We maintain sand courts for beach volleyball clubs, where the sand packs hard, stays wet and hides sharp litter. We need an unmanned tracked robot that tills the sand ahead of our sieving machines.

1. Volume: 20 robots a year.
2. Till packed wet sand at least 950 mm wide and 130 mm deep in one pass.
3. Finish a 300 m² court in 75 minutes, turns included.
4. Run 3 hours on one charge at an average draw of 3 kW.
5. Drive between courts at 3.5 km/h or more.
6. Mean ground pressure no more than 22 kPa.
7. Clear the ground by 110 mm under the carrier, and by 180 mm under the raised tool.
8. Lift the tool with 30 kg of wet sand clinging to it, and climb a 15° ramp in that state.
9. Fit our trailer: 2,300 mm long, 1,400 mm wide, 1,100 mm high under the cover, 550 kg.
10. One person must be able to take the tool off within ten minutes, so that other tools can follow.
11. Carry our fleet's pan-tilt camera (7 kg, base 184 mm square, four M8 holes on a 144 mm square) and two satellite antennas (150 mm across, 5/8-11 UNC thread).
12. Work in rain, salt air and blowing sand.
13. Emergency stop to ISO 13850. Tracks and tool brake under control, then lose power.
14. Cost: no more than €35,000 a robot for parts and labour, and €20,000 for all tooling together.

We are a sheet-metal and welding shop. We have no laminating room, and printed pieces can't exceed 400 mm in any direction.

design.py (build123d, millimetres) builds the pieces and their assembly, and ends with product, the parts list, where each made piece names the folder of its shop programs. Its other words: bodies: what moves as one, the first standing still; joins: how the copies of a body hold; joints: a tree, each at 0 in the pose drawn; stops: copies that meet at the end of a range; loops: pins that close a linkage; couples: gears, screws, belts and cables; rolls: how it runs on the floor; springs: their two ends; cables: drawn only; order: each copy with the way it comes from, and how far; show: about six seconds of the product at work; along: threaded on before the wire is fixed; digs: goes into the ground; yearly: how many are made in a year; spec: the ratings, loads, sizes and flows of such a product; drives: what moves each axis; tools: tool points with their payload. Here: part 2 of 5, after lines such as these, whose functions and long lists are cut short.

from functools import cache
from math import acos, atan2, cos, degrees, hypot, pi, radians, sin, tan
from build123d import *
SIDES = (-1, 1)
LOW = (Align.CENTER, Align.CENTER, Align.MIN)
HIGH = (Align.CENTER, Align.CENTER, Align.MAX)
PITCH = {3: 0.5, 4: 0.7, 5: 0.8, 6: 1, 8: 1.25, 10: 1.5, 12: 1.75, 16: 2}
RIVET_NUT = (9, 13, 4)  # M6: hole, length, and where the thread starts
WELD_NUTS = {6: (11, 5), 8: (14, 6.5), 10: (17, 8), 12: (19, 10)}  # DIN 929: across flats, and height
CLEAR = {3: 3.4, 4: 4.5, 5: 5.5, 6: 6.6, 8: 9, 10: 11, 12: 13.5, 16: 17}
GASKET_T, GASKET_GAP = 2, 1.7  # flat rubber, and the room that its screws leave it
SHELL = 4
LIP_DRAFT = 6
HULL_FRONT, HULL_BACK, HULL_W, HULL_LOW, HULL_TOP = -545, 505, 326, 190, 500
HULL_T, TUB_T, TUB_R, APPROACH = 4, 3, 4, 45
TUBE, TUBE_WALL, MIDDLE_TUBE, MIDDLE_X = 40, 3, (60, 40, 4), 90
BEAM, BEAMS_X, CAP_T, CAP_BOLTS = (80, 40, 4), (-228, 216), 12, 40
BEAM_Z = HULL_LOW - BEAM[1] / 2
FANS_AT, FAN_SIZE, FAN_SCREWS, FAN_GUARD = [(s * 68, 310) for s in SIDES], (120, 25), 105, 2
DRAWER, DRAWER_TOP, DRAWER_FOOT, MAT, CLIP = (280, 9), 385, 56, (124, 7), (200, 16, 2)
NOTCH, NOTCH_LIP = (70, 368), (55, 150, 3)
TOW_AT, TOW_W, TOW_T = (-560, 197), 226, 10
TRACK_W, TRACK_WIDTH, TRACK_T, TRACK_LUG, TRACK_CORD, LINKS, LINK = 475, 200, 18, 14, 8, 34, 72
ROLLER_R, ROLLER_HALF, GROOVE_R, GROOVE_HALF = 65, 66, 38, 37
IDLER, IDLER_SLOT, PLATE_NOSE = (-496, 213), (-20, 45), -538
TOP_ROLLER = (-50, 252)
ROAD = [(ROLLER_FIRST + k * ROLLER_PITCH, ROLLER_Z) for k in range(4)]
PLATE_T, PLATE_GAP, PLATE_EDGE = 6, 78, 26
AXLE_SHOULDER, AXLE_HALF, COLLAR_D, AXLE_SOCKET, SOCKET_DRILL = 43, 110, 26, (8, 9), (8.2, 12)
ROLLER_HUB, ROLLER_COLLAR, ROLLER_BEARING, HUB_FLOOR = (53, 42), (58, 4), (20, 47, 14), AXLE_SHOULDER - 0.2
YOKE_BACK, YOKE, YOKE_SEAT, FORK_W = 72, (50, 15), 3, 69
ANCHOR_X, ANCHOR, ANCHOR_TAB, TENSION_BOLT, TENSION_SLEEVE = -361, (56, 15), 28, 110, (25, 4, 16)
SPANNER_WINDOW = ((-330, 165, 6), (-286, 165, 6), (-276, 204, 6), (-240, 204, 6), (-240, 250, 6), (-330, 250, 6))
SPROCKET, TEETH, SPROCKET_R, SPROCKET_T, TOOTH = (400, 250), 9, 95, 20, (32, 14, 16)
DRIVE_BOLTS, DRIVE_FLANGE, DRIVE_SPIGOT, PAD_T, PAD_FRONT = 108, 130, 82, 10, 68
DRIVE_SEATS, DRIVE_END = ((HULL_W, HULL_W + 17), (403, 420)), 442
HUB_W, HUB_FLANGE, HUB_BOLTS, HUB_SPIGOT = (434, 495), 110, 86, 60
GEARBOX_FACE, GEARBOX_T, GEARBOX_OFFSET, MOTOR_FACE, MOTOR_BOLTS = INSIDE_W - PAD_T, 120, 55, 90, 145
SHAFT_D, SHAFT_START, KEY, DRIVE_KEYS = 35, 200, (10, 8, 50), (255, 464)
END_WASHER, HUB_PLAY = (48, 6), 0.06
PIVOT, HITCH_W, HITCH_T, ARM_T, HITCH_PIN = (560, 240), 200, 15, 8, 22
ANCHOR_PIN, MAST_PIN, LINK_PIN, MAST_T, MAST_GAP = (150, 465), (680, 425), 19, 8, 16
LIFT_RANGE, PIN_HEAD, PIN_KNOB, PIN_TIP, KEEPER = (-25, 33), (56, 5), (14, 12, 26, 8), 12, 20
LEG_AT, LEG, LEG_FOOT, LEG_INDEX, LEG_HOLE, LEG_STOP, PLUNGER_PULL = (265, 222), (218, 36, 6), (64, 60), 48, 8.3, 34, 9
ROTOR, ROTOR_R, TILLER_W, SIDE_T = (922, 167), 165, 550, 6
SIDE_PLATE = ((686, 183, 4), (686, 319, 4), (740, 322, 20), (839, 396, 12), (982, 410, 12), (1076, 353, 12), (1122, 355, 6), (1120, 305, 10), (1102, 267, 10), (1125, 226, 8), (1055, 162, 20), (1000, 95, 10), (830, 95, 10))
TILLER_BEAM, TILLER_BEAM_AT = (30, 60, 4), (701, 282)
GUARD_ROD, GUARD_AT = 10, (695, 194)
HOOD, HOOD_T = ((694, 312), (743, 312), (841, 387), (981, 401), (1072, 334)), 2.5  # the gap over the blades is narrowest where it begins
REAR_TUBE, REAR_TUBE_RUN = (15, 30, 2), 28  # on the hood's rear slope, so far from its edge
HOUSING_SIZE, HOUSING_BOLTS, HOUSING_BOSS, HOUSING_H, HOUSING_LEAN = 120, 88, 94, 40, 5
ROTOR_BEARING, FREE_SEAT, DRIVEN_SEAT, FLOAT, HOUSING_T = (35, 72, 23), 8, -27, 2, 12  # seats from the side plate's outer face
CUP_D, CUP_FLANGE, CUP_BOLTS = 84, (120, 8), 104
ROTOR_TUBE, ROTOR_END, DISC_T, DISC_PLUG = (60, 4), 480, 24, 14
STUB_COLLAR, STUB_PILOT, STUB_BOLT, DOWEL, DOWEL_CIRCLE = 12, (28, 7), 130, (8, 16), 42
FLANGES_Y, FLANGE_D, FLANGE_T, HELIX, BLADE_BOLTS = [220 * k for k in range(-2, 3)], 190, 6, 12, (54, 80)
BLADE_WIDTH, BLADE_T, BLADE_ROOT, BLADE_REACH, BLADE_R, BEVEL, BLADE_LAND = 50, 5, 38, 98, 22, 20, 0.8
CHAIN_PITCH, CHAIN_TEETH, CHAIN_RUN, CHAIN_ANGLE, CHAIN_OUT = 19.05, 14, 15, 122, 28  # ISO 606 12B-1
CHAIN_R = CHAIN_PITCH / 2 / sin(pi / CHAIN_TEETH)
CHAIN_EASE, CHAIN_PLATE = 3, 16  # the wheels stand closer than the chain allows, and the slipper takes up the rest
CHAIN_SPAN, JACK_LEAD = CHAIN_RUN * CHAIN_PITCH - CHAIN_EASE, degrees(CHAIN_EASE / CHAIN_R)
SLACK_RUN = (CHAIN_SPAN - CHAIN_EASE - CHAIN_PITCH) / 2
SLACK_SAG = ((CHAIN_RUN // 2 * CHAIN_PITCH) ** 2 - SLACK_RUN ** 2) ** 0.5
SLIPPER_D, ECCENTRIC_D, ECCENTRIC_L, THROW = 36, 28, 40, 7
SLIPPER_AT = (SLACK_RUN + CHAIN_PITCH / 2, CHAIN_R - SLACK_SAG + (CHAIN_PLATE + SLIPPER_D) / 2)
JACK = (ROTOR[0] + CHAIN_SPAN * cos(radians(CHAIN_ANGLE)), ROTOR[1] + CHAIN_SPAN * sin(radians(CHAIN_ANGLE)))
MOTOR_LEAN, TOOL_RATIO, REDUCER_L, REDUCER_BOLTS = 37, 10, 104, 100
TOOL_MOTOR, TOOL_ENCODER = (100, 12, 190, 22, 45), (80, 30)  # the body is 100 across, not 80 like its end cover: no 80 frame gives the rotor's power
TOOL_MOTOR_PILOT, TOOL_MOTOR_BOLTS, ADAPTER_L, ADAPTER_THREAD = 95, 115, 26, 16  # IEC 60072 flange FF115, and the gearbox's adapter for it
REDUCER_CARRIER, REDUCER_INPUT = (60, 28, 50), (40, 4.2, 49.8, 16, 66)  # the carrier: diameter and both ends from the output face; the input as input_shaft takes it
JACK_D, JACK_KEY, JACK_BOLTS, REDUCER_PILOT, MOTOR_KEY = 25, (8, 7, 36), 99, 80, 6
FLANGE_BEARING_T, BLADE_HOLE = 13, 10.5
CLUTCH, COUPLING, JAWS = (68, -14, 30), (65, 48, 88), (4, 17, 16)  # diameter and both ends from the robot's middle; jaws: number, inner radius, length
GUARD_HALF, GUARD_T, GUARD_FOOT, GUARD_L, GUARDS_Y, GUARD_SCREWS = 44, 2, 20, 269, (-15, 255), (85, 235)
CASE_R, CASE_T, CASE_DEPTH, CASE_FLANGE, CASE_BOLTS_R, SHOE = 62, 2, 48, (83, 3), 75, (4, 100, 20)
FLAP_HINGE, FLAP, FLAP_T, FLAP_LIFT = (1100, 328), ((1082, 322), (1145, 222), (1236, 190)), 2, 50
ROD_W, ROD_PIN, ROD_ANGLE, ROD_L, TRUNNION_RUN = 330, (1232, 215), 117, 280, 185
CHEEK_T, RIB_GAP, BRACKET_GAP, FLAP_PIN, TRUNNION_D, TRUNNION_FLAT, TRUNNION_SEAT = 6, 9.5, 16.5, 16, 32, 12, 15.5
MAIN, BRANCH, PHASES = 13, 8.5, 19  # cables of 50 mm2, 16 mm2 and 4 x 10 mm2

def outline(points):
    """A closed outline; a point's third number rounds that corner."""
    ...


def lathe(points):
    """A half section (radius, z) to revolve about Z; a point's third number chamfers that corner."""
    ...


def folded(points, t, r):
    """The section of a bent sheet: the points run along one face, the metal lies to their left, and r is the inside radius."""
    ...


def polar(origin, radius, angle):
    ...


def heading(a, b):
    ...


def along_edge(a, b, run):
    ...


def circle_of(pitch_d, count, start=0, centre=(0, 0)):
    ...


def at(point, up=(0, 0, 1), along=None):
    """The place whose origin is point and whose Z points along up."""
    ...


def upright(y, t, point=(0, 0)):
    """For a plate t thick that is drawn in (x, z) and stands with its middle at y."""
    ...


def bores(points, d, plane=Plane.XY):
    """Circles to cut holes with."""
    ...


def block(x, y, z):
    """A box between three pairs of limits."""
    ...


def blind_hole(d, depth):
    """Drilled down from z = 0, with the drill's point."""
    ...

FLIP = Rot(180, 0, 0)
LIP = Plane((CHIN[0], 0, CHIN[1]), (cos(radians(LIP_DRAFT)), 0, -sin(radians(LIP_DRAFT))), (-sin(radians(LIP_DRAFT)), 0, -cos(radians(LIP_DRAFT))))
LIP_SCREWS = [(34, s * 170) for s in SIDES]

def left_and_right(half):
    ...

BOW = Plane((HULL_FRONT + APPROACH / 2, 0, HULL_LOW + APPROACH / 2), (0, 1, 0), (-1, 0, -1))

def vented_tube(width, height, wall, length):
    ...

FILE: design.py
def make_hitch_lug():
    """Runs under the floor to the rear cross beam, and carries a polymer bush."""
    start = BEAMS_X[1] + BEAM[0] / 2
    with BuildPart() as lug:
        with BuildSketch():
            add(outline([(start, HULL_LOW), (HULL_BACK, HULL_LOW, 5), (HULL_BACK, 320), (HULL_BACK + 12, 320, 5), (PIVOT[0] + 30, PIVOT[1] + 14, 28), (PIVOT[0] + 30, PIVOT[1] - 16, 28), (HULL_BACK + 15, HULL_LOW - 32, 20), (start, HULL_LOW - 28)]))
            add(bores([PIVOT], HITCH_PIN + 3), mode=Mode.SUBTRACT)
        extrude(amount=HITCH_T)
    return lug.part


def make_actuator_lug():
    face, low = MIDDLE_X + MIDDLE_TUBE[0] / 2, HULL_TOP - MIDDLE_TUBE[1]
    with BuildPart() as lug:
        with BuildSketch():
            add(outline([(face, HULL_TOP - 6), (face, low, 4), (face - 50, low), (face - 50, low - 12), (face, low - 18, 20), (ANCHOR_PIN[0] + 24, low - 18, 20), (ANCHOR_PIN[0] + 24, HULL_TOP - 6, 20)]))
            add(bores([ANCHOR_PIN], LINK_PIN + 0.2), mode=Mode.SUBTRACT)
            add(bores([polar(ANCHOR_PIN, KEEPER, 180)], 6), mode=Mode.SUBTRACT)
        extrude(amount=MAST_T)
    return lug.part


def make_tow_lug():
    x, z = TOW_AT
    with BuildPart() as lug:
        with BuildSketch():
            add(outline([(x - 12, z - 12, 11), (x + 20, z - 12, 10), (HULL_FRONT + APPROACH - 8, HULL_LOW + 8), (HULL_FRONT + 10, HULL_LOW + APPROACH - 10), (x + 12, z + 12, 8), (x - 12, z + 12, 11)]))
            add(bores([TOW_AT], 10.5), mode=Mode.SUBTRACT)
        extrude(amount=TOW_T)
    return lug.part


def make_nose_bracket():
    """Welded to the front wall; the nose's lip is screwed to it from below."""
    tip = LIP.from_local_coords((LIP_SCREWS[0][0] - 14, 0, -SHELL))
    corner = (HULL_FRONT, tip.Z - (HULL_FRONT - tip.X) * tan(radians(LIP_DRAFT)))
    with BuildPart() as bracket:
        extrude(Plane.XZ * folded([(tip.X, tip.Z), corner, (HULL_FRONT, 290)], TUB_T, TUB_R), 20, both=True)
        extrude(bores([(LIP_SCREWS[0][0], 0)], RIVET_NUT[0], LIP), 10, both=True, mode=Mode.SUBTRACT)
    return bracket.part


def make_filter_drawer():
    """It holds both mats on the front wall, and slides out downward behind the nose's lip when its thumb screw is undone."""
    (width, t), top, knee = DRAWER, (HULL_FRONT, DRAWER_TOP), (HULL_FRONT, HULL_LOW + APPROACH)
    toe = polar(knee, DRAWER_FOOT, -45)
    with BuildPart() as drawer:
        add(block((HULL_FRONT - t, HULL_FRONT), (-width / 2, width / 2), (knee[1] + 3, DRAWER_TOP)))
        chamfer(drawer.edges().group_by(Axis.Z)[-1].sort_by(Axis.X)[0], 3)
        extrude(Plane.XZ * folded([toe, knee, along_edge(knee, top, 8)], t, 1), DRAWER_FOOT / 2, both=True)
        extrude(bores([(0, 0)], CLEAR[6], BOW), t, mode=Mode.SUBTRACT)
        with BuildSketch(Plane.YZ.offset(HULL_FRONT)):
            with Locations(*FANS_AT):
                Rectangle(MAT[0], MAT[0])
        extrude(amount=-MAT[1], mode=Mode.SUBTRACT)
        with BuildSketch(Plane.YZ.offset(HULL_FRONT)):
            with Locations(*FANS_AT):
                with GridLocations(40, 40, 3, 3):
                    RectangleRounded(36, 36, 3)
        extrude(amount=-t, mode=Mode.SUBTRACT)
    return drawer.part


def make_fan_filter():
    with BuildPart() as mat:
        Box(MAT[0], MAT[0], MAT[1], align=LOW)
    return mat.part


def make_filter_clip():
    """Welded to the front wall; the drawer's top edge slides in behind it."""
    (length, lip, t), top, face = CLIP, DRAWER_TOP + 0.5, HULL_FRONT - DRAWER[1] - 0.3
    with BuildPart() as clip:
        extrude(Plane.XZ * folded([(face, top - lip), (face, top), (HULL_FRONT, top)], t, t), length / 2, both=True)
    return clip.part


def make_filter_screw():
    with BuildPart() as part:
        revolve(lathe([(0, -22), (3, -22, 0.6), (3, 0), (6, 0), (6, 7), (12, 7, 0.5), (12, 12, 0.5), (0, 12)]), Axis.Z)
    return part.part


def make_shackle():
    with BuildPart() as bow:
        with BuildLine(Plane.YZ):
            FilletPolyline((-12, -8), (-12, -40), (12, -40), (12, -8), radius=11.9)
        with BuildSketch(Plane((0, -12, -8))):
            Circle(4.5)
        sweep()
        for s in SIDES:
            extrude(bores([(0, 0)], 21, Plane.XZ.offset(s * 12)), 5, both=True)
        extrude(bores([(0, 0)], 10, Plane.XZ), 20, both=True, mode=Mode.SUBTRACT)
    return bow.part


def make_shackle_pin():
    with BuildPart() as pin:
        Cylinder(5, 34, align=HIGH)
        Cylinder(8, 4, align=LOW)
        Box(14, 4, 14, align=LOW)
    return pin.part


# ---------------------------------------------------------------- running gear

def track_plate_outline():
    (first, z), last, e = ROAD[0], ROAD[-1][0], PLATE_EDGE
    with BuildSketch() as sketch:
        add(outline([(first - e, z - e, e - 1), (last + e, z - e, e - 1), (last + e, z + e, 20), (last - 60, 212, 30), (TOP_ROLLER[0] + 30, TOP_ROLLER[1] + 28, 40), (TOP_ROLLER[0] - 30, TOP_ROLLER[1] + 28, 40),
                     (first - 10, IDLER[1] + 55, 30), (first - 70, IDLER[1] + 30, 40), (PLATE_NOSE, IDLER[1] + 30, 28), (PLATE_NOSE, IDLER[1] - 30, 28), (first - e, IDLER[1] - 30, 20)]))
        add(bores([*ROAD, TOP_ROLLER], 16.3), mode=Mode.SUBTRACT)
        with Locations((IDLER[0] + sum(IDLER_SLOT) / 2, IDLER[1])):
            SlotCenterToCenter(IDLER_SLOT[1] - IDLER_SLOT[0], 16.3, mode=Mode.SUBTRACT)
        with Locations((ANCHOR_X + ANCHOR[1] / 2, IDLER[1])):
            Rectangle(ANCHOR[1] + 0.3, ANCHOR_TAB + 0.3, mode=Mode.SUBTRACT)
        add(outline(SPANNER_WINDOW), mode=Mode.SUBTRACT)
        with Locations((-6, 170)):
            SlotOverall(280, 70, mode=Mode.SUBTRACT)
    return sketch.sketch


def make_inner_track_plate():
    with BuildPart() as plate:
        with BuildSketch():
            add(track_plate_outline())
            with Locations(*[(x, BEAM_Z) for x in BEAMS_X]):
                RectangleRounded(BEAM[0] + 0.4, BEAM[1] + 0.4, 1.5 * BEAM[2], mode=Mode.SUBTRACT)
        extrude(amount=PLATE_T)
    return plate.part


PLATE_BOLTS = [(x + s * CAP_BOLTS / 2, BEAM_Z) for x in BEAMS_X for s in SIDES]


def make_outer_track_plate():
    with BuildPart() as plate:
        with BuildSketch():
            add(track_plate_outline())
            add(bores(PLATE_BOLTS, CLEAR[10]), mode=Mode.SUBTRACT)
        extrude(amount=PLATE_T)
    return plate.part


def mirrored(half):
    """A half section that is symmetric about z = 0, from its upper half."""
    return [*half, *[(p[0], -p[1], *p[2:]) for p in reversed(half)]]


def make_roller():
    """A spool that runs on both sides of the track's guide horns; it is warmed, and pressed onto its knurled hub."""
    bore, collar, seat = ROLLER_HUB[0] / 2, ROLLER_COLLAR[0] / 2 + 0.5, ROLLER_HALF - ROLLER_COLLAR[1]
    rim = mirrored([(ROLLER_R, ROLLER_HALF, 3), (ROLLER_R, GROOVE_HALF), (GROOVE_R, GROOVE_HALF)])
    with BuildPart() as roller:
        revolve(lathe([*rim, (bore, -ROLLER_HALF, 1), (bore, seat, 1), (collar, seat), (collar, ROLLER_HALF)]), Axis.Z)
    return roller.part


def make_roller_hub():
    """N7 seats for two 6204 bearings and their seals, 0.2 deeper than the rings sit, so that the pair isn't cramped. The knurl raises the outside by 0.6"""
    outside, collar, step, seat = ROLLER_HUB[0] / 2 + 0.04, ROLLER_COLLAR[0] / 2, ROLLER_HALF - ROLLER_COLLAR[1], ROLLER_BEARING[1] / 2 - 0.01
    with BuildPart() as hub:
        revolve(lathe([*mirrored([(seat, ROLLER_HALF, 0.5), (seat, HUB_FLOOR), (ROLLER_HUB[1] / 2, HUB_FLOOR)]), (outside, -ROLLER_HALF, 1), (outside, step), (collar, step), (collar, ROLLER_HALF, 0.5)]), Axis.Z)
    return hub.part


def make_axle():
    """M16 at both ends, and a hexagon socket outside to turn or hold it by."""
    seat, (flats, deep) = PLATE_GAP - 2, AXLE_SOCKET
    with BuildPart() as axle:
        revolve(lathe(mirrored([(0, AXLE_HALF), (8, AXLE_HALF, 1.5), (8, seat), (9.99, seat, 1), (9.99, AXLE_SHOULDER), (COLLAR_D / 2, AXLE_SHOULDER)])), Axis.Z)
        add(Pos(0, 0, AXLE_HALF) * blind_hole(*SOCKET_DRILL), mode=Mode.SUBTRACT)
        extrude(hexagon(flats, AXLE_HALF), -deep, mode=Mode.SUBTRACT)
    return axle.part


def sleeve(outside, inside, length, edge=0.5):
    with BuildPart() as part:
        revolve(lathe([(inside / 2, 0, edge), (outside / 2, 0, edge), (outside / 2, length, edge), (inside / 2, length, edge)]), Axis.Z)
    return part.part


ROLLER_SEAT = AXLE_SHOULDER + ROLLER_BEARING[2]


def make_axle_collar():
    """The roller's seal runs on it."""
    return sleeve(COLLAR_D, 20.1, PLATE_GAP - ROLLER_SEAT)


def make_tension_yoke():
    """The bolt's tip lies in the seat in its back"""
    with BuildPart() as yoke:
        Box(2 * FORK_W, *YOKE, align=LOW)
        with Locations((0, 0, YOKE[1])):
            Cylinder(CLEAR[16] / 2, YOKE_SEAT, align=HIGH, mode=Mode.SUBTRACT)
    return yoke.part


def make_tension_fork():
    """Drawn about the idler's axle, whose collar it pushes on"""
    back, half = YOKE_BACK + YOKE[1], YOKE[0] / 2
    with BuildPart() as fork:
        with BuildSketch():
            add(outline([(-16, -half, 4), (back, -half), (back, half), (-16, half, 4)]))
            with Locations((-30, 0)):
                SlotCenterToCenter(59.7, COLLAR_D + 0.3, mode=Mode.SUBTRACT)
        extrude(amount=PLATE_T)
    return fork.part


def make_tension_anchor():
    """Tapped M16; its tabs lie in both track plates"""
    with BuildPart() as anchor:
        with BuildSketch():
            RectangleRounded(2 * PLATE_GAP - 0.2, ANCHOR[0], 3)
            RectangleRounded(2 * (PLATE_GAP + PLATE_T), ANCHOR_TAB, 2)
            Circle(8, mode=Mode.SUBTRACT)
        extrude(amount=ANCHOR[1])
    return anchor.part


def make_tension_sleeve():
    """It brings the lock nut out into the plates' windows"""
    return pipe(*TENSION_SLEEVE)


TRACK_WHEELS = [(SPROCKET, SPROCKET_R), (TOP_ROLLER, ROLLER_R), (IDLER, ROLLER_R), (ROAD[0], ROLLER_R), (ROAD[-1], ROLLER_R)]


def belt_line(wheels, grown):
    """The closed line round wheels (centre, radius), starting on the first at its X side."""
    leave = [heading(a, b) - degrees(acos((r - s) / hypot(b[0] - a[0], b[1] - a[1]))) for (a, r), (b, s) in zip(wheels, wheels[1:] + wheels[:1])]
    with BuildLine() as line:
        for k, ((a, r), (b, s)) in enumerate(zip(wheels, wheels[1:] + wheels[:1])):
            come = leave[k - 1] if k else 0
            CenterArc(a, r + grown, come, (leave[k] - come) % 360)
            Line(polar(a, r + grown, leave[k]), polar(b, s + grown, leave[k]))
        CenterArc(wheels[0][0], wheels[0][1] + grown, leave[-1], -leave[-1] % 360)
    return line.edges()


def belt_face(wheels, grown):
    return Face(Wire(belt_line(wheels, grown)))


def belt_stations(wheels, grown, count, shift=0):
    """Places at even steps round the belt: X runs along it, and Y points inward."""
    edges, places = belt_line(wheels, grown), []
    wire = Wire(edges)
    start = wire.param_at_point((wheels[0][0][0] + wheels[0][1] + grown, wheels[0][0][1], 0))
    way = 1 if wire.tangent_at(start).Y > 0 else -1
    for k in range(count):
        u = (start + way * (k + shift) / count) % 1
        places.append(Location(Plane(wire.position_at(u), wire.tangent_at(u) * way, (0, 0, 1))))
    return places


def make_track():
    """Rubber track 200 x 72: staggered lugs outside, two rows of guide horns inside, and a window at each link for the sprocket."""
    skin, half = TRACK_CORD - TRACK_T, TRACK_WIDTH / 2
    lugs = []
    for s in SIDES:
        with BuildPart() as lug:
            for y, inset in ((skin + 5, 0), (skin - TRACK_LUG, 6)):
                with BuildSketch(Plane.XZ.offset(-y)):
                    Polygon(*[(x + inset * a, s * w) for x, a, w in ((-24, 1, 15), (12, -1, 15), (14, -1, 50), (27, -1, half - 1 - 2 * inset), (-7, 1, half - 1 - 2 * inset), (-22, 1, 50))], align=None)
            loft(ruled=True)
        lugs.append(lug.part)
    with BuildPart() as horn:
        with BuildSketch(Plane.XZ.offset(-TRACK_CORD + 3)):
            Rectangle(26, 20)
        with BuildSketch(Plane.XZ.offset(-TRACK_CORD - 24)):
            Rectangle(12, 10)
        loft(ruled=True)
    windows, between = (belt_stations(TRACK_WHEELS, TRACK_CORD, LINKS, shift) for shift in (0, 0.5))
    with BuildPart() as track:
        extrude(belt_face(TRACK_WHEELS, TRACK_T), half, both=True)
        extrude(belt_face(TRACK_WHEELS, 0), half, both=True, mode=Mode.SUBTRACT)
        add([p * lugs[0] for p in windows] + [p * lugs[1] for p in between] + [p * Pos(0, 0, s * 24.5) * horn.part for p in between for s in SIDES])
        add([p * block((-20, 20), (-16, 14), (-13, 13)) for p in windows], mode=Mode.SUBTRACT)
        split(bisect_by=Plane.XZ, keep=Keep.BOTTOM)  # the corners of the lugs flatten on the ground
    return track.part

# ---------------------------------------------------------------- track drives, all

def make_sprocket():
    foot, tip, high = TOOTH
    with BuildPart() as sprocket:
        with BuildSketch():
            Circle(SPROCKET_R)
            with PolarLocations(SPROCKET_R, TEETH):
                add(outline([(-4, -foot / 2 - 1), (high, -tip / 2, 4), (high, tip / 2, 4), (-4, foot / 2 + 1)]))
            Circle(HUB_SPIGOT / 2 + 0.15, mode=Mode.SUBTRACT)
            add(bores(circle_of(HUB_BOLTS, 6), CLEAR[10]), mode=Mode.SUBTRACT)
        extrude(amount=SPROCKET_T)
    return sprocket.part


def keyway(shaft_d, key, z, depth):
    """DIN 6885 seat on the X side of a shaft along Z."""
    with BuildPart() as seat:
        with BuildSketch(Plane((shaft_d / 2 - depth, 0, z), (0, 0, 1), (1, 0, 0))):
            SlotOverall(key[2] + 0.2, key[0])
        extrude(amount=2 * depth)
    return seat.part


def tapped_end(z, d, depth):
    """The corners of a tapped hole in the end of a shaft that stands at z."""
    core = (d - PITCH[d]) / 2
    return [(d / 2, z), (d / 2, z - depth), (core, z - depth), (core, z - depth - 3 * PITCH[d]), (0, z - depth - 3 * PITCH[d] - 0.6 * core)]


def make_drive_shaft():
    """z is the distance from the robot's middle. k6 seats for two 6207 bearings, and a DIN 471 groove."""
    (inner, _), (_, outer), r, end = *DRIVE_SEATS, SHAFT_D / 2, HUB_W[1] - 2
    slide = r - HUB_PLAY / 2
    with BuildPart() as shaft:
        revolve(lathe([(0, SHAFT_START), (slide, SHAFT_START, 1), (slide, inner - 1.6), (r - 1, inner - 1.6), (r - 1, inner), (r + 0.005, inner), (r + 0.005, outer), (22.5, outer, 1), (22.5, HUB_W[0], 1), (slide, HUB_W[0]), (slide, end, 1), *tapped_end(end, 12, 26)]), Axis.Z)
        for z in DRIVE_KEYS:
            add(keyway(SHAFT_D, KEY, z, 5), mode=Mode.SUBTRACT)
    return shaft.part


def make_drive_housing():
    """z is the distance from the robot's middle. N7 seats for the 45 x 72 seal and the bearings, which have C3 clearance since both their rings are pressed."""
    (_, inner), (outer, _), start, seat = *DRIVE_SEATS, GEARBOX_FACE - 4, 71.98 / 2
    with BuildPart() as housing:
        revolve(lathe([(seat, start, 1), (DRIVE_SPIGOT / 2, start, 1), (DRIVE_SPIGOT / 2, HULL_W), (DRIVE_FLANGE / 2, HULL_W), (DRIVE_FLANGE / 2, HULL_W + 12, 1), (45, HULL_W + 12), (45, DRIVE_END, 1), (seat, DRIVE_END, 1), (seat, outer), (32, outer), (32, inner), (seat, inner)]), Axis.Z)
        extrude(bores(circle_of(DRIVE_BOLTS, 4, 45), CLEAR[10], Plane.XY.offset(HULL_W)), 12, mode=Mode.SUBTRACT)
    return housing.part


HUB_FACE = TRACK_W - SPROCKET_T / 2


def keyed_bore(shaft_d, width, depth):
    with BuildSketch() as sketch:
        Circle(shaft_d / 2)
        Rectangle(shaft_d / 2 + depth, width, align=(Align.MIN, Align.CENTER))
    return sketch.sketch


def make_sprocket_hub():
    """Its inner end runs inside the housing with a narrow gap, which keeps sand off the seal."""
    r, flange = SHAFT_D / 2, HUB_FACE - 12
    with BuildPart() as hub:
        revolve(lathe([(r, HUB_W[0], 1), (35, HUB_W[0], 1), (35, flange), (HUB_FLANGE / 2, flange, 1), (HUB_FLANGE / 2, HUB_FACE), (HUB_SPIGOT / 2, HUB_FACE), (HUB_SPIGOT / 2, HUB_W[1], 1), (r, HUB_W[1], 1)]), Axis.Z)
        extrude(Pos(0, 0, HUB_W[0]) * keyed_bore(SHAFT_D, KEY[0], 3.3), HUB_W[1] - HUB_W[0], mode=Mode.SUBTRACT)
        extrude(bores(circle_of(HUB_BOLTS, 6), 10, Plane.XY.offset(flange)), 12, mode=Mode.SUBTRACT)
    return hub.part


def make_end_washer():
    """Quenched and tempered, since it bridges the bore under its bolt's whole preload."""
    with BuildPart() as washer:
        with BuildSketch():
            Circle(END_WASHER[0] / 2)
            Circle(CLEAR[12] / 2, mode=Mode.SUBTRACT)
        extrude(amount=END_WASHER[1])
    return washer.part


GEARBOX_MOTOR_HOLES = circle_of(MOTOR_BOLTS, 4, 45)
GEARBOX_INPUT = Plane((-MOTOR_FACE, 0, GEARBOX_OFFSET), (0, 1, 0), (-1, 0, 0))


def make_track_gearbox():
    """Output along Y, input along X; it mounts by either side."""
    half = GEARBOX_T / 2
    with BuildPart() as case:
        extrude(Plane.XZ * outline([(-58, -52, 10), (58, -52, 10), (58, 96, 25), (-58, 96, 10)]), half, both=True)
        extrude(bores([(0, 0)], 90, GEARBOX_INPUT), -40)
        with BuildSketch(GEARBOX_INPUT):
            RectangleRounded(130, 130, 12)
        extrude(amount=-18)
        extrude(bores([(0, 0)], 110.1, GEARBOX_INPUT), -6, mode=Mode.SUBTRACT)
        extrude(bores([(0, 0)], 40.2, GEARBOX_INPUT), -50, mode=Mode.SUBTRACT)
        extrude(bores([(0, 0)], 28.2, GEARBOX_INPUT), -140, mode=Mode.SUBTRACT)
        extrude(bores(GEARBOX_MOTOR_HOLES, 8, GEARBOX_INPUT), -18, mode=Mode.SUBTRACT)
        extrude(bores([(0, 0)], 84, Plane.XZ), 20.2, both=True, mode=Mode.SUBTRACT)
        extrude(bores([(0, 0)], 50.1, Plane.XZ), half, both=True, mode=Mode.SUBTRACT)
        for s in SIDES:
            face = Plane((0, s * half, 0), (1, 0, 0), (0, s, 0))
            extrude(bores([(0, 0)], DRIVE_SPIGOT + 0.1, face), -5, mode=Mode.SUBTRACT)
            extrude(bores(circle_of(DRIVE_BOLTS, 4, 45), 10, face), -22, mode=Mode.SUBTRACT)
    return case.part


def make_track_gearbox_wheel():
    with BuildPart() as wheel:
        Cylinder(25, GEARBOX_T - 12)
        Cylinder(GEARBOX_OFFSET - 14.5, 40)
        extrude(keyed_bore(SHAFT_D, KEY[0], 3.3), GEARBOX_T, both=True, mode=Mode.SUBTRACT)
    return wheel.part


def input_shaft(coupling_d, start, end, shaft_d, length, bore, depth):
    """A gearbox's input, from the motor's face along Z: the keyed socket, and the pinion."""
    with BuildPart() as shaft:
        revolve(lathe([(0, start), (coupling_d / 2, start), (coupling_d / 2, end), (shaft_d / 2, end), (shaft_d / 2, length), (0, length)]), Axis.Z)
        extrude(keyed_bore(bore, MOTOR_KEY, 2.8), depth, mode=Mode.SUBTRACT)
    return shaft.part


MOTOR_SEAM = 2


def motor_section(size):
    """Square, with a groove along each corner for the flange's screws."""
    with BuildSketch() as section:
        Rectangle(size, size)
        with GridLocations(size, size, 2, 2):
            RectangleRounded(0.36 * size, 0.36 * size, size / 12, mode=Mode.SUBTRACT)
    return section.sketch


def motor_case(size, flange, length, shaft_d, pilot, bolts, hole):
    with BuildPart() as case:
        with BuildSketch():
            RectangleRounded(size, size, size / 12)
            add(bores(circle_of(bolts, 4, 45), hole), mode=Mode.SUBTRACT)
        extrude(amount=-flange)
        Cylinder(pilot / 2, 3, align=LOW)
        extrude(Plane.XY.offset(-flange) * motor_section(size - 2 * MOTOR_SEAM), -MOTOR_SEAM)
        extrude(Plane.XY.offset(-length) * motor_section(size), length - flange - MOTOR_SEAM)
        with Locations((0, 0, -flange - 8)):
            Cylinder(size * 0.26 + 0.5, length - flange - 16, align=HIGH, mode=Mode.SUBTRACT)
        Cylinder(shaft_d / 2 + 0.05, 2 * length, mode=Mode.SUBTRACT)
        with Locations(Plane((0, size / 2, 24 - length), (1, 0, 0), (0, 1, 0))):
            Cylinder(PHASES / 2 + 4, 12, align=LOW)
    return case.part


def motor_rotor(size, flange, length, shaft_d, reach):
    with BuildPart() as rotor:
        revolve(lathe([(0, -length), (shaft_d / 2, -length), (shaft_d / 2, 8.2 - length), (size * 0.26, 8.2 - length), (size * 0.26, -flange - 8.2), (shaft_d / 2, -flange - 8.2), (shaft_d / 2, reach, 1), (0, reach)]), Axis.Z)
        add(block((0, shaft_d / 2 + 2.5), (-MOTOR_KEY / 2, MOTOR_KEY / 2), (12, reach - 3)))
    return rotor.part


def motor_end(size, length, socket=False):
    """A brake or an encoder on a motor's back, from z = 0 down."""
    with BuildPart() as end:
        extrude(motor_section(size), length, dir=(0, 0, -1))
        chamfer(end.edges().group_by(Axis.Z)[0] + end.edges().group_by(Axis.Z)[-1], 1.5)
        if socket:
            with Locations(Plane((0, size / 2, -length / 2), (1, 0, 0), (0, 1, 0))):
                Cylinder(7, 12, align=LOW)
    return end.part


# ---------------------------------------------------------------- lift, all

def keeper_pin(d, grip):
    """Head on z = 0, with a knob to pull or pry it by, and a tapered tip. A screw through the head keeps the pin from leaving and from turning."""
    r, (head, high), (neck, gap, knob, knob_high) = d / 2 - 0.03, PIN_HEAD, PIN_KNOB
    top, tip = high + gap + knob_high, -grip - 2 - PIN_TIP
    with BuildPart() as pin:
        revolve(lathe([(0, top), (knob / 2, top, 1), (knob / 2, high + gap), (neck / 2, high + gap), (neck / 2, high), (head / 2, high, 1), (head / 2, 0), (r, 0), (r, -grip - 2), (r - PIN_TIP / 3, tip), (0, tip)]), Axis.Z)
        extrude(bores([(KEEPER, 0)], CLEAR[6]), high, mode=Mode.SUBTRACT)
    return pin.part


HITCH_GRIP, LINK_GRIP = HITCH_T + 2 * ARM_T + 2, 2 * (MAST_GAP + MAST_T)


def make_hitch_pin():
    return keeper_pin(HITCH_PIN, HITCH_GRIP)


def make_link_pin():
    return keeper_pin(LINK_PIN, LINK_GRIP)


LEG_STOPS = [(LEG_STOP, -LEG[1] / 2 - 6.5), (-LEG[1] / 2 - 6.5, LEG_STOP)]


def make_leg_bracket():
    """About the leg's pin, with X along the folded leg and Y down; welded to the front of the tiller's beam."""
    top, side, far = LEG_AT[1] - TILLER_BEAM_AT[1] - 16, LEG_STOPS[1][0] - 13, LEG_INDEX + 14
    with BuildPart() as bracket:
        with BuildSketch():
            add(outline([(side, top, 5), (far, top, 5), (far, 14, 10), (14, far, 10), (side, far, 10)]))
            for points, d in (([(0, 0)], FLAP_PIN + 0.2), ([(LEG_INDEX, 0), (0, LEG_INDEX)], LEG_HOLE), (LEG_STOPS, 8)):
                add(bores(points, d), mode=Mode.SUBTRACT)
        extrude(amount=-ARM_T)
    return bracket.part


def make_leg():
    """The unhitched tiller stands on it and on its rotor, with its eyes at the height of the hitch."""
    (length, width, t), (wide, long) = LEG, LEG_FOOT
    with BuildPart() as leg:
        extrude(Plane.XZ * folded([(-width / 2, 0), (length, 0), (length, long)], t, 8), wide / 2, both=True)
        extrude(left_and_right([(-width / 2, width / 2, width / 2 - 1), (length - 90, width / 2), (length - 40, wide / 2), (length, wide / 2)]), long, dir=(0, 0, 1), mode=Mode.INTERSECT)
        extrude(bores([(0, 0)], FLAP_PIN + 0.2), t, mode=Mode.SUBTRACT)
        extrude(bores([(LEG_INDEX, 0)], 12), t, mode=Mode.SUBTRACT)
    return leg.part


def make_leg_pin():
    return grooved_pin((LEG[2] + ARM_T) / 2)


def make_plunger():
    """Its spring isn't drawn"""
    top = 4 + PLUNGER_PULL
    with BuildPart() as body:
        revolve(lathe([(4.05, 0.5 - LEG[2]), (6, 0.5 - LEG[2]), (6, 0), (7, 0), (7, 22), (3.05, 22), (3.05, top), (5.05, top), (5.05, 0), (4.05, 0)]), Axis.Z)
        extrude(hexagon(17), 6)
        Cylinder(5.05, top, align=LOW, mode=Mode.SUBTRACT)
    return body.part


def make_plunger_pin():
    tip = -LEG[2] - ARM_T
    with BuildPart() as pin:
        revolve(lathe([(0, tip), (4, tip, 1), (4, 0), (5, 0), (5, 4), (3, 4), (3, 22), (7, 22), (7, 30), (13, 33), (13, 40, 2), (0, 40)]), Axis.Z)
    return pin.part


ACTUATOR_L, ACTUATOR_ANGLE = hypot(MAST_PIN[0] - ANCHOR_PIN[0], MAST_PIN[1] - ANCHOR_PIN[1]), heading(ANCHOR_PIN, MAST_PIN)


def make_actuator():
    """From its rear eye along X, with the motor below (-Y)."""
    with BuildPart() as body:
        with BuildSketch():
            Circle(18)
            Rectangle(45, 36, align=(Align.MIN, Align.CENTER))
        extrude(amount=MAST_GAP - 0.5, both=True)
        with BuildSketch(Plane.YZ.offset(40)):
            with Locations((-43, 0)):
                RectangleRounded(142, 78, 26)
        extrude(amount=50)
        extrude(bores([(0, 0)], 50, Plane.YZ.offset(90)), 262)
        extrude(bores([(-72, 0)], 76, Plane.YZ.offset(90)), 150)
        extrude(bores([(-72, 0)], 14, Plane.YZ.offset(240)), 10)
        extrude(bores([(0, 0)], 32.1, Plane.YZ.offset(58)), 300, mode=Mode.SUBTRACT)
        Cylinder(LINK_PIN / 2 + 0.02, 40, mode=Mode.SUBTRACT)
    return body.part


def mast_pin(lift):
    return polar(PIVOT, hypot(MAST_PIN[0] - PIVOT[0], MAST_PIN[1] - PIVOT[1]), heading(PIVOT, MAST_PIN) + lift)


def make_notch_lip():
    """Two rubber lips narrow the rear wall's notch to the path of the actuator's rod; the fans' air leaves by it, and keeps sand out."""
    (width, high, t), top = NOTCH_LIP, HULL_TOP - 1
    lowest, highest = (ANCHOR_PIN[1] + (HULL_BACK + t / 2 - ANCHOR_PIN[0]) * tan(radians(heading(ANCHOR_PIN, mast_pin(lift)))) for lift in LIFT_RANGE)
    with BuildPart() as lip:
        with BuildSketch():
            add(outline([(0.2, top - high), (width, top - high, 8), (width, top, 8), (0.2, top)]))
            with Locations((0, (lowest + highest) / 2)):
                SlotCenterToCenter(highest - lowest, 34, rotation=90, mode=Mode.SUBTRACT)
        extrude(amount=t)
    return lip.part


def make_actuator_rod():
    with BuildPart() as rod:
        extrude(bores([(0, 0)], 32, Plane.YZ.offset(-28)), -305)
        with BuildSketch():
            Circle(18)
            Rectangle(30, 26, align=(Align.MAX, Align.CENTER))
            Circle(LINK_PIN / 2 + 0.02, mode=Mode.SUBTRACT)
        extrude(amount=MAST_GAP - 0.5, both=True)
    return rod.part


# ---------------------------------------------------------------- tiller

on_chain = lambda u, v: polar(polar(ROTOR, u, CHAIN_ANGLE), v, CHAIN_ANGLE + 90)
HOUSING_HOLES = circle_of(HOUSING_BOLTS * 2 ** 0.5, 4, 45 + HOUSING_LEAN, ROTOR)
CUP_HOLES = circle_of(CUP_BOLTS, 4, 45 + HOUSING_LEAN, ROTOR)
JACK_HOLES = [on_chain(CHAIN_SPAN, s * JACK_BOLTS / 2) for s in SIDES]
CASE_HOLES = [(-CASE_BOLTS_R, 0), *[(k * CHAIN_SPAN / 2, s * CASE_BOLTS_R) for k in range(3) for s in SIDES], (CHAIN_SPAN + CASE_BOLTS_R, 0)]
SLIPPER_BOLT = on_chain(SLIPPER_AT[0] + THROW, SLIPPER_AT[1])
BEAM_FRONT, BEAM_TOP = TILLER_BEAM_AT[0] - TILLER_BEAM[0] / 2, TILLER_BEAM_AT[1] + TILLER_BEAM[1] / 2
HOOD_TOP = ((HOOD[0][0], BEAM_TOP + HOOD_T), *[polar(b, HOOD_T / cos(radians(heading(a, b) - heading(b, c)) / 2), 90 + (heading(a, b) + heading(b, c)) / 2) for a, b, c in zip(HOOD, HOOD[1:], HOOD[2:])], polar(HOOD[-1], HOOD_T, 90 + heading(*HOOD[-2:])))


SLOPE = at((JACK[0], 0, JACK[1]), (0, -1, 0)) * Rot(0, 0, heading(*HOOD[1:3]))  # about the cross shaft, with X up the hood's front slope
JACK_HIGH = -Plane(SLOPE).to_local_coords(Vector(HOOD_TOP[1][0], 0, HOOD_TOP[1][1])).Y
GUARDS = [SLOPE * Pos(0, 0, -y) for y in GUARDS_Y]
GUARD_HOLES = [Pos(-GUARD_HALF - GUARD_FOOT / 2 - 1, -JACK_HIGH, -y) * Rot(-90, 0, 0) for y in GUARD_SCREWS]
GUARD_NUTS = [place * hole for place in GUARDS for hole in GUARD_HOLES]


def chain_oval(r):
    """Round both chain wheels, about the rotor's axis with X toward the cross shaft."""
    with BuildSketch() as sketch:
        with Locations((CHAIN_SPAN / 2, 0)):
            SlotCenterToCenter(CHAIN_SPAN, 2 * r)
    return sketch.sketch


def make_left_side_plate():
    with BuildPart() as plate:
        with BuildSketch():
            add(outline(SIDE_PLATE))
            for points, d in (([ROTOR], 70.4), (HOUSING_HOLES, CLEAR[10])):
                add(bores(points, d), mode=Mode.SUBTRACT)
        extrude(amount=SIDE_T)
    return plate.part


def make_right_side_plate():
    """It backs the chain case too"""
    with BuildPart() as plate:
        with BuildSketch():
            add(outline(SIDE_PLATE))
            add(Pos(*ROTOR) * Rot(0, 0, CHAIN_ANGLE) * chain_oval(CASE_FLANGE[0] + 2))
            for points, d in (([ROTOR], CUP_D + 0.4), (CUP_HOLES, CLEAR[8]), ([JACK], 54), (JACK_HOLES, CLEAR[12]), ([on_chain(*p) for p in CASE_HOLES], 6), ([SLIPPER_BOLT], 8)):
                add(bores(points, d), mode=Mode.SUBTRACT)
        extrude(amount=SIDE_T)
    return plate.part


def make_hood():
    with BuildPart() as hood:
        extrude(folded(HOOD, HOOD_T, TUB_R), TILLER_W, both=True)
        for place in GUARD_NUTS:
            extrude(bores([(0, 0)], 7, Plane(upright(0, 0).inverse() * place)), -HOOD_T, mode=Mode.SUBTRACT)
    return hood.part


def make_tiller_beam():
    return vented_tube(*TILLER_BEAM, 2 * TILLER_W)


def on_rear_slope(run, high=0):
    """So far up the hood from its rear edge, and so high above it."""
    return polar(along_edge(*HOOD_TOP[:-3:-1], run), high, heading(*HOOD[-2:]) + 90)


def make_rear_tube():
    """It takes the twist of the flap's brackets to the side plates"""
    return vented_tube(*REAR_TUBE, 2 * TILLER_W)


def make_guard_rod():
    with BuildPart() as rod:
        Cylinder(GUARD_ROD / 2, 2 * TILLER_W)
    return rod.part


def make_guard_stay():
    """Three of them hang the guard rod from the beam"""
    (x, z), low = GUARD_AT, BEAM_TOP - TILLER_BEAM[1]
    with BuildPart() as stay:
        with BuildSketch():
            add(outline([(x - 7, low), (x - 7, z + 2), (x + 7, z + 2), (x + 17, low)]))
            add(bores([GUARD_AT], GUARD_ROD), mode=Mode.SUBTRACT)
        extrude(amount=CHEEK_T)
    return stay.part


def make_hitch_arm():
    low = BEAM_TOP - TILLER_BEAM[1]
    with BuildPart() as arm:
        with BuildSketch():
            add(outline([(BEAM_FRONT, BEAM_TOP - 6), (PIVOT[0] - 27, PIVOT[1] + 17, 25), (PIVOT[0] - 27, PIVOT[1] - 32, 25), (BEAM_FRONT + 24, low - 14, 8), (BEAM_FRONT + 24, low), (BEAM_FRONT, low, 4)]))
            add(bores([PIVOT], HITCH_PIN + 0.2), mode=Mode.SUBTRACT)
            add(bores([polar(PIVOT, KEEPER, 0)], 6), mode=Mode.SUBTRACT)
        extrude(amount=ARM_T)
    return arm.part


def mast_outline():
    x, z = MAST_PIN
    return [(*HOOD_TOP[1], 5), HOOD_TOP[0], (HOOD_TOP[0][0], BEAM_TOP), (BEAM_FRONT, BEAM_TOP, 3), (BEAM_FRONT, BEAM_TOP - 52), (BEAM_FRONT - 16, BEAM_TOP - 52, 6), (BEAM_FRONT - 30, BEAM_TOP + 30, 40), (x - 25, z + 25, 24)]


def make_mast_plate():
    x, z = MAST_PIN
    with BuildPart() as plate:
        with BuildSketch():
            add(outline([*mast_outline(), (x + 25, z + 25, 24), (x + 28, z - 50, 40), along_edge(*HOOD_TOP[1:3], 12)]))
            add(bores([MAST_PIN], LINK_PIN + 0.2), mode=Mode.SUBTRACT)
        extrude(amount=MAST_T)
    return plate.part


REDUCER_HOLES = circle_of(REDUCER_BOLTS, 4, 45 + MOTOR_LEAN, JACK)


def make_motor_plate():
    """The other cheek of the mast, which carries the gearbox"""
    with BuildPart() as plate:
        with BuildSketch():
            add(outline([*mast_outline(), (JACK[0] - 45, MAST_PIN[1] + 25, 30), (*polar(JACK, 68, MOTOR_LEAN + 45), 12), (*polar(JACK, 68, MOTOR_LEAN - 45), 12), along_edge(*HOOD_TOP[2:0:-1], 4)]))
            for points, d in (([MAST_PIN], LINK_PIN + 0.2), ([polar(MAST_PIN, KEEPER, -90)], 6), ([JACK], REDUCER_PILOT + 0.3), (REDUCER_HOLES, CLEAR[6])):
                add(bores(points, d), mode=Mode.SUBTRACT)
        extrude(amount=MAST_T)
    return plate.part


def pipe(d, wall, length):
    with BuildPart() as part:
        with BuildSketch():
            Circle(d / 2)
            Circle(d / 2 - wall, mode=Mode.SUBTRACT)
        extrude(amount=length)
    return part.part


def make_shaft_guard():
    """Two of them cover cross shaft and slip clutch; the foot in front is screwed to the hood"""
    half, foot = GUARD_HALF, WELD_NUTS[6][1] - JACK_HIGH
    with BuildPart() as guard:
        extrude(folded([(-half - GUARD_FOOT, foot), (GUARD_T - half, foot), (GUARD_T - half, half - GUARD_T), (half - GUARD_T, half - GUARD_T), (half - GUARD_T, 1 - JACK_HIGH)], GUARD_T, 2 * GUARD_T), GUARD_L, dir=(0, 0, -1))
        for hole in GUARD_HOLES:
            extrude(bores([(0, 0)], CLEAR[6], Plane(hole)), 10, mode=Mode.SUBTRACT)
    return guard.part


def make_rotor_tube():
    return pipe(*ROTOR_TUBE, 2 * ROTOR_END)


def make_rotor_flange():
    with BuildPart() as flange:
        with BuildSketch():
            Circle(FLANGE_D / 2)
            Circle(ROTOR_TUBE[0] / 2 + 0.2, mode=Mode.SUBTRACT)
            add(bores([p for r in BLADE_BOLTS for p in circle_of(2 * r, 6)], BLADE_HOLE), mode=Mode.SUBTRACT)
        extrude(amount=FLANGE_T)
    return flange.part


DOWELS = circle_of(DOWEL_CIRCLE, 2, 90)


def make_rotor_disc():
    """Welded into the tube's end. A pilot centres the stub, two dowels drive it, and one bolt draws it in"""
    r, plug, (pilot, deep) = ROTOR_TUBE[0] / 2, ROTOR_TUBE[0] / 2 - ROTOR_TUBE[1] - 0.2, STUB_PILOT
    with BuildPart() as disc:
        revolve(lathe([(6, -DISC_PLUG), (plug, -DISC_PLUG, 1), (plug, 0), (r, 0, 1), (r, DISC_T, 1), (pilot / 2, DISC_T, 1), (pilot / 2, DISC_T - deep - 1), (6, DISC_T - deep - 1)]), Axis.Z)
        add([Pos(*p, DISC_T) * blind_hole(DOWEL[0] + 0.1, DOWEL[1] / 2 + 2) for p in DOWELS], mode=Mode.SUBTRACT)
    return disc.part


STUB_FACE = ROTOR_END + DISC_T
PLATE_FACE = TILLER_W + SIDE_T
STUB_SEATS = [PLATE_FACE + z - STUB_FACE for z in (FREE_SEAT + FLOAT, DRIVEN_SEAT)]
CHAIN_HUB, CHAIN_HUB_Z = 38, DRIVEN_SEAT + ROTOR_BEARING[2]


def stub(start, hub):
    """From the rotor's end disc outward: collar, land for the seal, k6 seat for the 2207 bearing, and room for a hub"""
    r, seat_end, (pilot, deep), bore = SHAFT_D / 2, start + ROTOR_BEARING[2], STUB_PILOT, CLEAR[12] / 2
    end = seat_end + hub - 1
    beyond = [(r + 0.005, seat_end), (r - 0.01, seat_end), (r - 0.01, end, 1)] if hub else [(r + 0.005, end, 1)]
    with BuildPart() as part:
        revolve(lathe([(bore, -deep), (pilot / 2 - 0.03, -deep, 1), (pilot / 2 - 0.03, 0), (ROTOR_TUBE[0] / 2, 0, 0.5), (ROTOR_TUBE[0] / 2, STUB_COLLAR, 1), (22.5, STUB_COLLAR), (22.5, start, 1), (r + 0.005, start), *beyond, (bore, end)]), Axis.Z)
        add([Pos(*p, 0) * FLIP * blind_hole(DOWEL[0], DOWEL[1] / 2 + 1) for p in DOWELS], mode=Mode.SUBTRACT)
    return part.part


def make_free_stub():
    """Its bearing has no circlip, and floats in the housing by what the welded frame is off."""
    return stub(STUB_SEATS[0], 0)


STUB_KEY, STUB_KEY_Z = (10, 8, 32), STUB_SEATS[1] + ROTOR_BEARING[2] + 18


def make_driven_stub():
    with BuildPart() as part:
        add(stub(STUB_SEATS[1], CHAIN_HUB))
        add(keyway(SHAFT_D, STUB_KEY, STUB_KEY_Z, 5), mode=Mode.SUBTRACT)
    return part.part


def make_rotor_housing():
    """From the side plate's face outward: seats for the 45 x 62 seal, the self-aligning 2207 bearing and the cap."""
    boss, seat, cap = HOUSING_BOSS / 2, ROTOR_BEARING[1] / 2, HOUSING_H - 6
    with BuildPart() as housing:
        revolve(lathe([(31, -SIDE_T, 0.5), (35, -SIDE_T, 0.5), (35, 0), (78, 0), (78, HOUSING_T), (boss, HOUSING_T), (boss, HOUSING_H, 1), (40, HOUSING_H, 1), (40, cap), (seat, cap, 0.5), (seat, FREE_SEAT), (29, FREE_SEAT), (29, 3), (31, 3)]), Axis.Z)
        Box(HOUSING_SIZE, HOUSING_SIZE, 200, mode=Mode.INTERSECT)
        extrude(bores(circle_of(HOUSING_BOLTS * 2 ** 0.5, 4, 45), CLEAR[10]), HOUSING_T, mode=Mode.SUBTRACT)
    return housing.part


CUP_END = DRIVEN_SEAT - 11


def make_rotor_cup():
    """The right bearing lies inside the side plate, which keeps the chain case narrow: seats for seal and bearing, and a DIN 472 groove"""
    r, seat, (flange, t), groove = CUP_D / 2, ROTOR_BEARING[1] / 2, CUP_FLANGE, CHAIN_HUB_Z
    with BuildPart() as cup:
        revolve(lathe([(31, CUP_END, 0.5), (r, CUP_END, 1), (r, 0), (flange / 2, 0), (flange / 2, t, 1), (seat, t, 1), (seat, groove + 2.65), (seat + 1.5, groove + 2.65), (seat + 1.5, groove), (seat, groove),
                       (seat, DRIVEN_SEAT), (29, DRIVEN_SEAT), (29, DRIVEN_SEAT - 2), (31, DRIVEN_SEAT - 2)]), Axis.Z)
        extrude(bores(circle_of(CUP_BOLTS, 4, 45), CLEAR[8]), t, mode=Mode.SUBTRACT)
    return cup.part


def make_bearing_cap():
    with BuildPart() as cap:
        revolve(lathe([(32, -5), (40.045, -5, 0.5), (40.045, 0), (HOUSING_BOSS / 2 - 2, 0), (HOUSING_BOSS / 2 - 2, 3), (38, 3), (38, 18, 6), (0, 18), (0, 15), (32, 15)]), Axis.Z)
    return cap.part


BLADE_TOP = ROTOR_R - 2
BLADE_EDGE = (BLADE_R + BLADE_T + 4, BLADE_REACH)


@cache
def make_left_blade():
    """The shank lies on z = 0 and runs out along X; the tip is bent up, and its +Y edge, which leads, is ground"""
    half, land = BLADE_WIDTH / 2, BLADE_LAND
    with BuildPart() as blade:
        extrude(Plane.XZ * folded([(BLADE_ROOT, 0), (BLADE_TOP, 0), (BLADE_TOP, BLADE_REACH)], BLADE_T, BLADE_R), half, both=True)
        extrude(Plane.YZ * outline([(-half, BLADE_EDGE[0] + 8), (18 - half, BLADE_REACH), (-half, BLADE_REACH)]), 2 * BLADE_TOP, both=True, mode=Mode.SUBTRACT)
        extrude(bores([(r, 0) for r in BLADE_BOLTS], BLADE_HOLE), BLADE_T, mode=Mode.SUBTRACT)
        extrude(Plane.XY.offset(BLADE_EDGE[0]) * outline([(BLADE_TOP - land, half), (BLADE_TOP - BLADE_T, half), (BLADE_TOP - BLADE_T, half - (BLADE_T - land) / tan(radians(BEVEL)))]), BLADE_REACH, dir=(0, 0, 1), mode=Mode.SUBTRACT)
    return blade.part


def make_right_blade():
    with BuildPart() as blade:
        add(make_left_blade())
        mirror(about=Plane.XY, mode=Mode.REPLACE)
    return blade.part


RING_SCREW_Z, REDUCER_FACE, REDUCER_SHAFT = 31, -MAST_GAP - MAST_T, 50
JACK_START, JACK_END = COUPLING[1] - 1, PLATE_FACE + CHAIN_HUB_Z + CHAIN_HUB + 4
JACK_KEYS = (JACK_START + 22, JACK_END - 23)
CLUTCH_KEY_Z = REDUCER_FACE + REDUCER_SHAFT - 20


def make_cross_shaft():
    """z is the distance from the robot's middle"""
    with BuildPart() as shaft:
        revolve(lathe([(0, JACK_START), (JACK_D / 2, JACK_START, 1), (JACK_D / 2, JACK_END, 1), (0, JACK_END)]), Axis.Z)
        for z in JACK_KEYS:
            add(keyway(JACK_D, JACK_KEY, z, 4), mode=Mode.SUBTRACT)
    return shaft.part


def jaws(turn, z):
    """A hub's jaws, each a sixteenth of the round; the spider's arms lie between those of both hubs."""
    count, inner, _ = JAWS
    with BuildSketch(Plane.XY.offset(z)) as sketch:
        with PolarLocations(0, count, turn):
            Polygon((0, 0), *[polar((0, 0), COUPLING[0], s * 45 / count) for s in SIDES], align=None)
        Circle(COUPLING[0] / 2, mode=Mode.INTERSECT)
        Circle(inner, mode=Mode.SUBTRACT)
    return sketch.sketch


def jaw_hub(d, start, end, jaws_from, turn, screw_z):
    with BuildPart() as hub:
        revolve(lathe([(JACK_D / 2 + 0.01, start, 0.5), (d / 2, start), (d / 2, end), (JACK_D / 2 + 0.01, end, 0.5)]), Axis.Z)
        extrude(Pos(0, 0, start) * keyed_bore(JACK_D, JACK_KEY[0], 3.3), end - start, mode=Mode.SUBTRACT)
        extrude(jaws(turn, jaws_from), JAWS[2], dir=(0, 0, 1))
        extrude(bores([(0, screw_z)], 8, Plane.YZ), -d, mode=Mode.SUBTRACT)
    return hub.part


def make_slip_clutch():
    """It slips at 150 N m, between the motor's peak and the gearbox's. Its linings and disc springs aren't drawn"""
    return jaw_hub(*CLUTCH, CLUTCH[2], 0, CLUTCH_KEY_Z)


def make_coupling():
    """With the spider it takes up what the welded plates are out of line"""
    return jaw_hub(*COUPLING, COUPLING[1] - JAWS[2], 180 / JAWS[0], JACK_KEYS[0])


def make_coupling_spider():
    gap = COUPLING[1] - CLUTCH[2]
    with BuildPart() as spider:
        add(Pos(0, 0, CLUTCH[2]) * pipe(COUPLING[0] - 1, 18, gap))
        for turn in (0, 180 / JAWS[0]):
            extrude(jaws(turn, CLUTCH[2]), gap, dir=(0, 0, 1), mode=Mode.SUBTRACT)
    return spider.part


TOOL_MOTOR_HOLES = circle_of(TOOL_MOTOR_BOLTS, 4, 45)

def make_tool_gearbox():
    """Planetary gearbox of one stage, 90 frame, with its output face on z = 0 and the motor's adapter at its back."""
    (carrier, front, back), (socket, _, socket_end, sun, _) = REDUCER_CARRIER, REDUCER_INPUT
    room = [(JACK_D / 2 + 0.05, 0.2 - front), (carrier / 2 + 0.5, 0.2 - front), (carrier / 2 + 0.5, -back - 0.5), (sun / 2 + 0.1, -back - 0.5)]
    inlet = [(sun / 2 + 0.1, socket_end + 0.2), (socket / 2 + 0.1, socket_end + 0.2), (socket / 2 + 0.1, 4), (TOOL_MOTOR_PILOT / 2 + 0.05, 4), (TOOL_MOTOR_PILOT / 2 + 0.05, -1), (0, -1)]
    with BuildPart() as case:
        for z, size, high in ((0, 90, 16), (ADAPTER_L - REDUCER_L, TOOL_MOTOR[0], ADAPTER_L)):
            with BuildSketch(Plane.XY.offset(z)):
                RectangleRounded(size, size, 8)
            extrude(amount=-high)
        Cylinder(40, REDUCER_L, align=HIGH)
        Cylinder(REDUCER_PILOT / 2, 3, align=LOW)
        revolve(lathe([(0, 4), (JACK_D / 2 + 0.05, 4), *room, *[(r, z - REDUCER_L) for r, z in inlet]]), Axis.Z, mode=Mode.SUBTRACT)
        extrude(bores(circle_of(REDUCER_BOLTS, 4, 45), 6), -16, mode=Mode.SUBTRACT)
        extrude(bores(TOOL_MOTOR_HOLES, 8, Plane.XY.offset(-REDUCER_L)), ADAPTER_THREAD, mode=Mode.SUBTRACT)
    return case.part


def make_tool_gearbox_carrier():
    (d, front, back), (*_, sun, sun_end) = REDUCER_CARRIER, REDUCER_INPUT
    bore, floor = sun / 2 + 0.5, sun_end + 1 - REDUCER_L
    with BuildPart() as carrier:
        revolve(lathe([(0, REDUCER_SHAFT), (JACK_D / 2, REDUCER_SHAFT, 1), (JACK_D / 2, -front), (d / 2, -front), (d / 2, -back), (bore, -back), (bore, floor), (0, floor)]), Axis.Z)
        add(Pos(JACK_D / 2 - 4, 0, CLUTCH_KEY_Z - REDUCER_FACE) * parallel_key(*JACK_KEY))
    return carrier.part


WHEEL_SCREW_Z = 17


def chain_wheel(bore, key, depth, set_screw=False):
    """12B-1 wheel with a hub from z = 0; a roller's seat lies on X."""
    teeth = CHAIN_OUT - CHAIN_HUB_Z
    with BuildPart() as wheel:
        with BuildSketch(Plane.XY.offset(teeth - 5)):
            Circle(CHAIN_R + 4.5)
            with PolarLocations(CHAIN_R, CHAIN_TEETH):
                Circle(6.1, mode=Mode.SUBTRACT)
                Polygon((-3, -5.2), (8, -9.2), (8, 9.2), (-3, 5.2), align=None, mode=Mode.SUBTRACT)
        extrude(amount=CHAIN_HUB - teeth + 5)
        Cylinder(24, CHAIN_HUB, align=LOW)
        extrude(keyed_bore(bore, key, depth), CHAIN_HUB, mode=Mode.SUBTRACT)
        if set_screw:
            extrude(bores([(0, WHEEL_SCREW_Z)], 8, Plane.YZ), -30, mode=Mode.SUBTRACT)
    return wheel.part


def make_chain():
    """12B-1, 44 links, about the rotor's axis with X toward the cross shaft."""
    turn, wrap, half = 360 / CHAIN_TEETH, CHAIN_TEETH // 2, CHAIN_RUN // 2
    slack = [(SLACK_RUN * k / half, SLACK_SAG * k / half - CHAIN_R) for k in range(1, half + 1)]
    pins = [*[(k * CHAIN_PITCH, CHAIN_R) for k in range(CHAIN_RUN)], *[polar((CHAIN_SPAN, 0), CHAIN_R, 90 - JACK_LEAD - turn * k) for k in range(wrap + 1)],
            *[(2 * SLIPPER_AT[0] - x, y) for x, y in slack], *slack[::-1], *[polar((0, 0), CHAIN_R, 270 - turn * k) for k in range(wrap)]]
    links = [Pos((a[0] + b[0]) / 2, (a[1] + b[1]) / 2) * Rot(0, 0, heading(a, b)) for a, b in zip(pins, pins[1:] + pins[:1])]
    with BuildPart() as plate:
        with BuildSketch():
            SlotCenterToCenter(CHAIN_PITCH, CHAIN_PLATE)
        extrude(amount=0.9, both=True)
    with BuildPart() as chain:
        extrude(bores(pins, 12), 10.5, both=True)
        add([p * Pos(0, 0, s * (7 + 2 * (k % 2))) * plate.part for k, p in enumerate(links) for s in SIDES])
    return chain.part


def make_flange_bearing():
    """UCFL205."""
    ears = [(s * JACK_BOLTS / 2, 0) for s in SIDES]
    with BuildPart() as unit:
        with BuildSketch():
            add(outline([(0, -36, 33), (JACK_BOLTS / 2, -14), (JACK_BOLTS / 2, 14), (0, 36, 33), (-JACK_BOLTS / 2, 14), (-JACK_BOLTS / 2, -14)]))
            add(bores(ears, 31))
            add(bores(ears, 16), mode=Mode.SUBTRACT)
        extrude(amount=FLANGE_BEARING_T)
        Cylinder(33, 27, align=LOW)
        Cylinder(17.1, 60, mode=Mode.SUBTRACT)
    return unit.part


def make_flange_bearing_ring():
    with BuildPart() as part:
        add(Pos(0, 0, 2) * pipe(34, 4.5, 34))
        extrude(bores([(0, RING_SCREW_Z)], 6, Plane.YZ), -20, mode=Mode.SUBTRACT)
    return part.part


def case_flange(t):
    with BuildPart() as flange:
        with BuildSketch():
            add(chain_oval(CASE_FLANGE[0]))
            add(chain_oval(CASE_R), mode=Mode.SUBTRACT)
            add(bores(CASE_HOLES, CLEAR[6]), mode=Mode.SUBTRACT)
        extrude(amount=t)
    return flange.part


def make_case_gasket():
    return case_flange(GASKET_T)


def make_case_flange():
    return case_flange(CASE_FLANGE[1])


def rolled_strip(r, t, legs):
    """Half a ring round the origin, open toward +X, with straight legs on -Y and +Y."""
    with BuildPart() as strip:
        with BuildSketch():
            Circle(r + t)
            Circle(r, mode=Mode.SUBTRACT)
            split(bisect_by=Plane.YZ, keep=Keep.BOTTOM)
            for s, leg in zip(SIDES, legs):
                with Locations((leg / 2, s * (r + t / 2))):
                    Rectangle(leg, t)
        extrude(amount=CASE_DEPTH)
    return strip.part


def make_case_rim():
    """Two of them are welded tight between flange and cover"""
    return rolled_strip(CASE_R, CASE_T, (CHAIN_SPAN / 2, CHAIN_SPAN / 2))


def make_case_shoe():
    """It takes the wear of the sand, with its long leg in front"""
    return rolled_strip(CASE_R + CASE_T, SHOE[0], SHOE[1:])


def make_chain_case():
    """The cover of the case"""
    with BuildPart() as cover:
        extrude(chain_oval(CASE_R + CASE_T), CASE_T)
    return cover.part


def make_eccentric():
    """A pin in the small hole turns it about its screw, which moves the slipper by twice the throw"""
    r = ECCENTRIC_D / 2 - 0.1
    with BuildPart() as eccentric:
        revolve(lathe([(0, 0), (r, 0, 0.5), (r, ECCENTRIC_L, 0.5), (0, ECCENTRIC_L)]), Axis.Z)
        extrude(bores([(THROW, 0)], 8.5), ECCENTRIC_L, mode=Mode.SUBTRACT)
        extrude(bores([(-THROW, 0)], 6.5), ECCENTRIC_L, mode=Mode.SUBTRACT)
    return eccentric.part


def make_chain_slipper():
    return sleeve(SLIPPER_D, ECCENTRIC_D, ECCENTRIC_L - 0.4)


def make_flap():
    with BuildPart() as flap:
        extrude(folded(FLAP[::-1], FLAP_T, TUB_R), TILLER_W - 5, both=True)
    return flap.part


TRUNNION = polar(ROD_PIN, TRUNNION_RUN, ROD_ANGLE)


def make_flap_rib():
    """Its horn lands on the hood when the flap is right up"""
    lowered = lambda p: polar(FLAP_HINGE, hypot(p[0] - FLAP_HINGE[0], p[1] - FLAP_HINGE[1]), heading(FLAP_HINGE, p) - FLAP_LIFT)
    root, tip = (lowered(along_edge(*HOOD_TOP[:-3:-1], run)) for run in (-4, 24))
    (x, z), (a, b) = FLAP_HINGE, ROD_PIN
    with BuildPart() as rib:
        with BuildSketch():
            add(outline([FLAP[0], (*FLAP[1], TUB_R), along_edge(*FLAP[:0:-1], 6), (a + 22, b - 12, 14), (a + 14, b + 18, 12), (a - 16, b + 17, 14), (a - 40, b + 6, 20), (1160, 243, 20), (x + 20, z + 8, 15), (*polar(tip, 13, heading(root, tip) - 90), 5), (*tip, 1), root]))
            add(bores([FLAP_HINGE, ROD_PIN], FLAP_PIN + 0.2), mode=Mode.SUBTRACT)
        extrude(amount=CHEEK_T)
    return rib.part
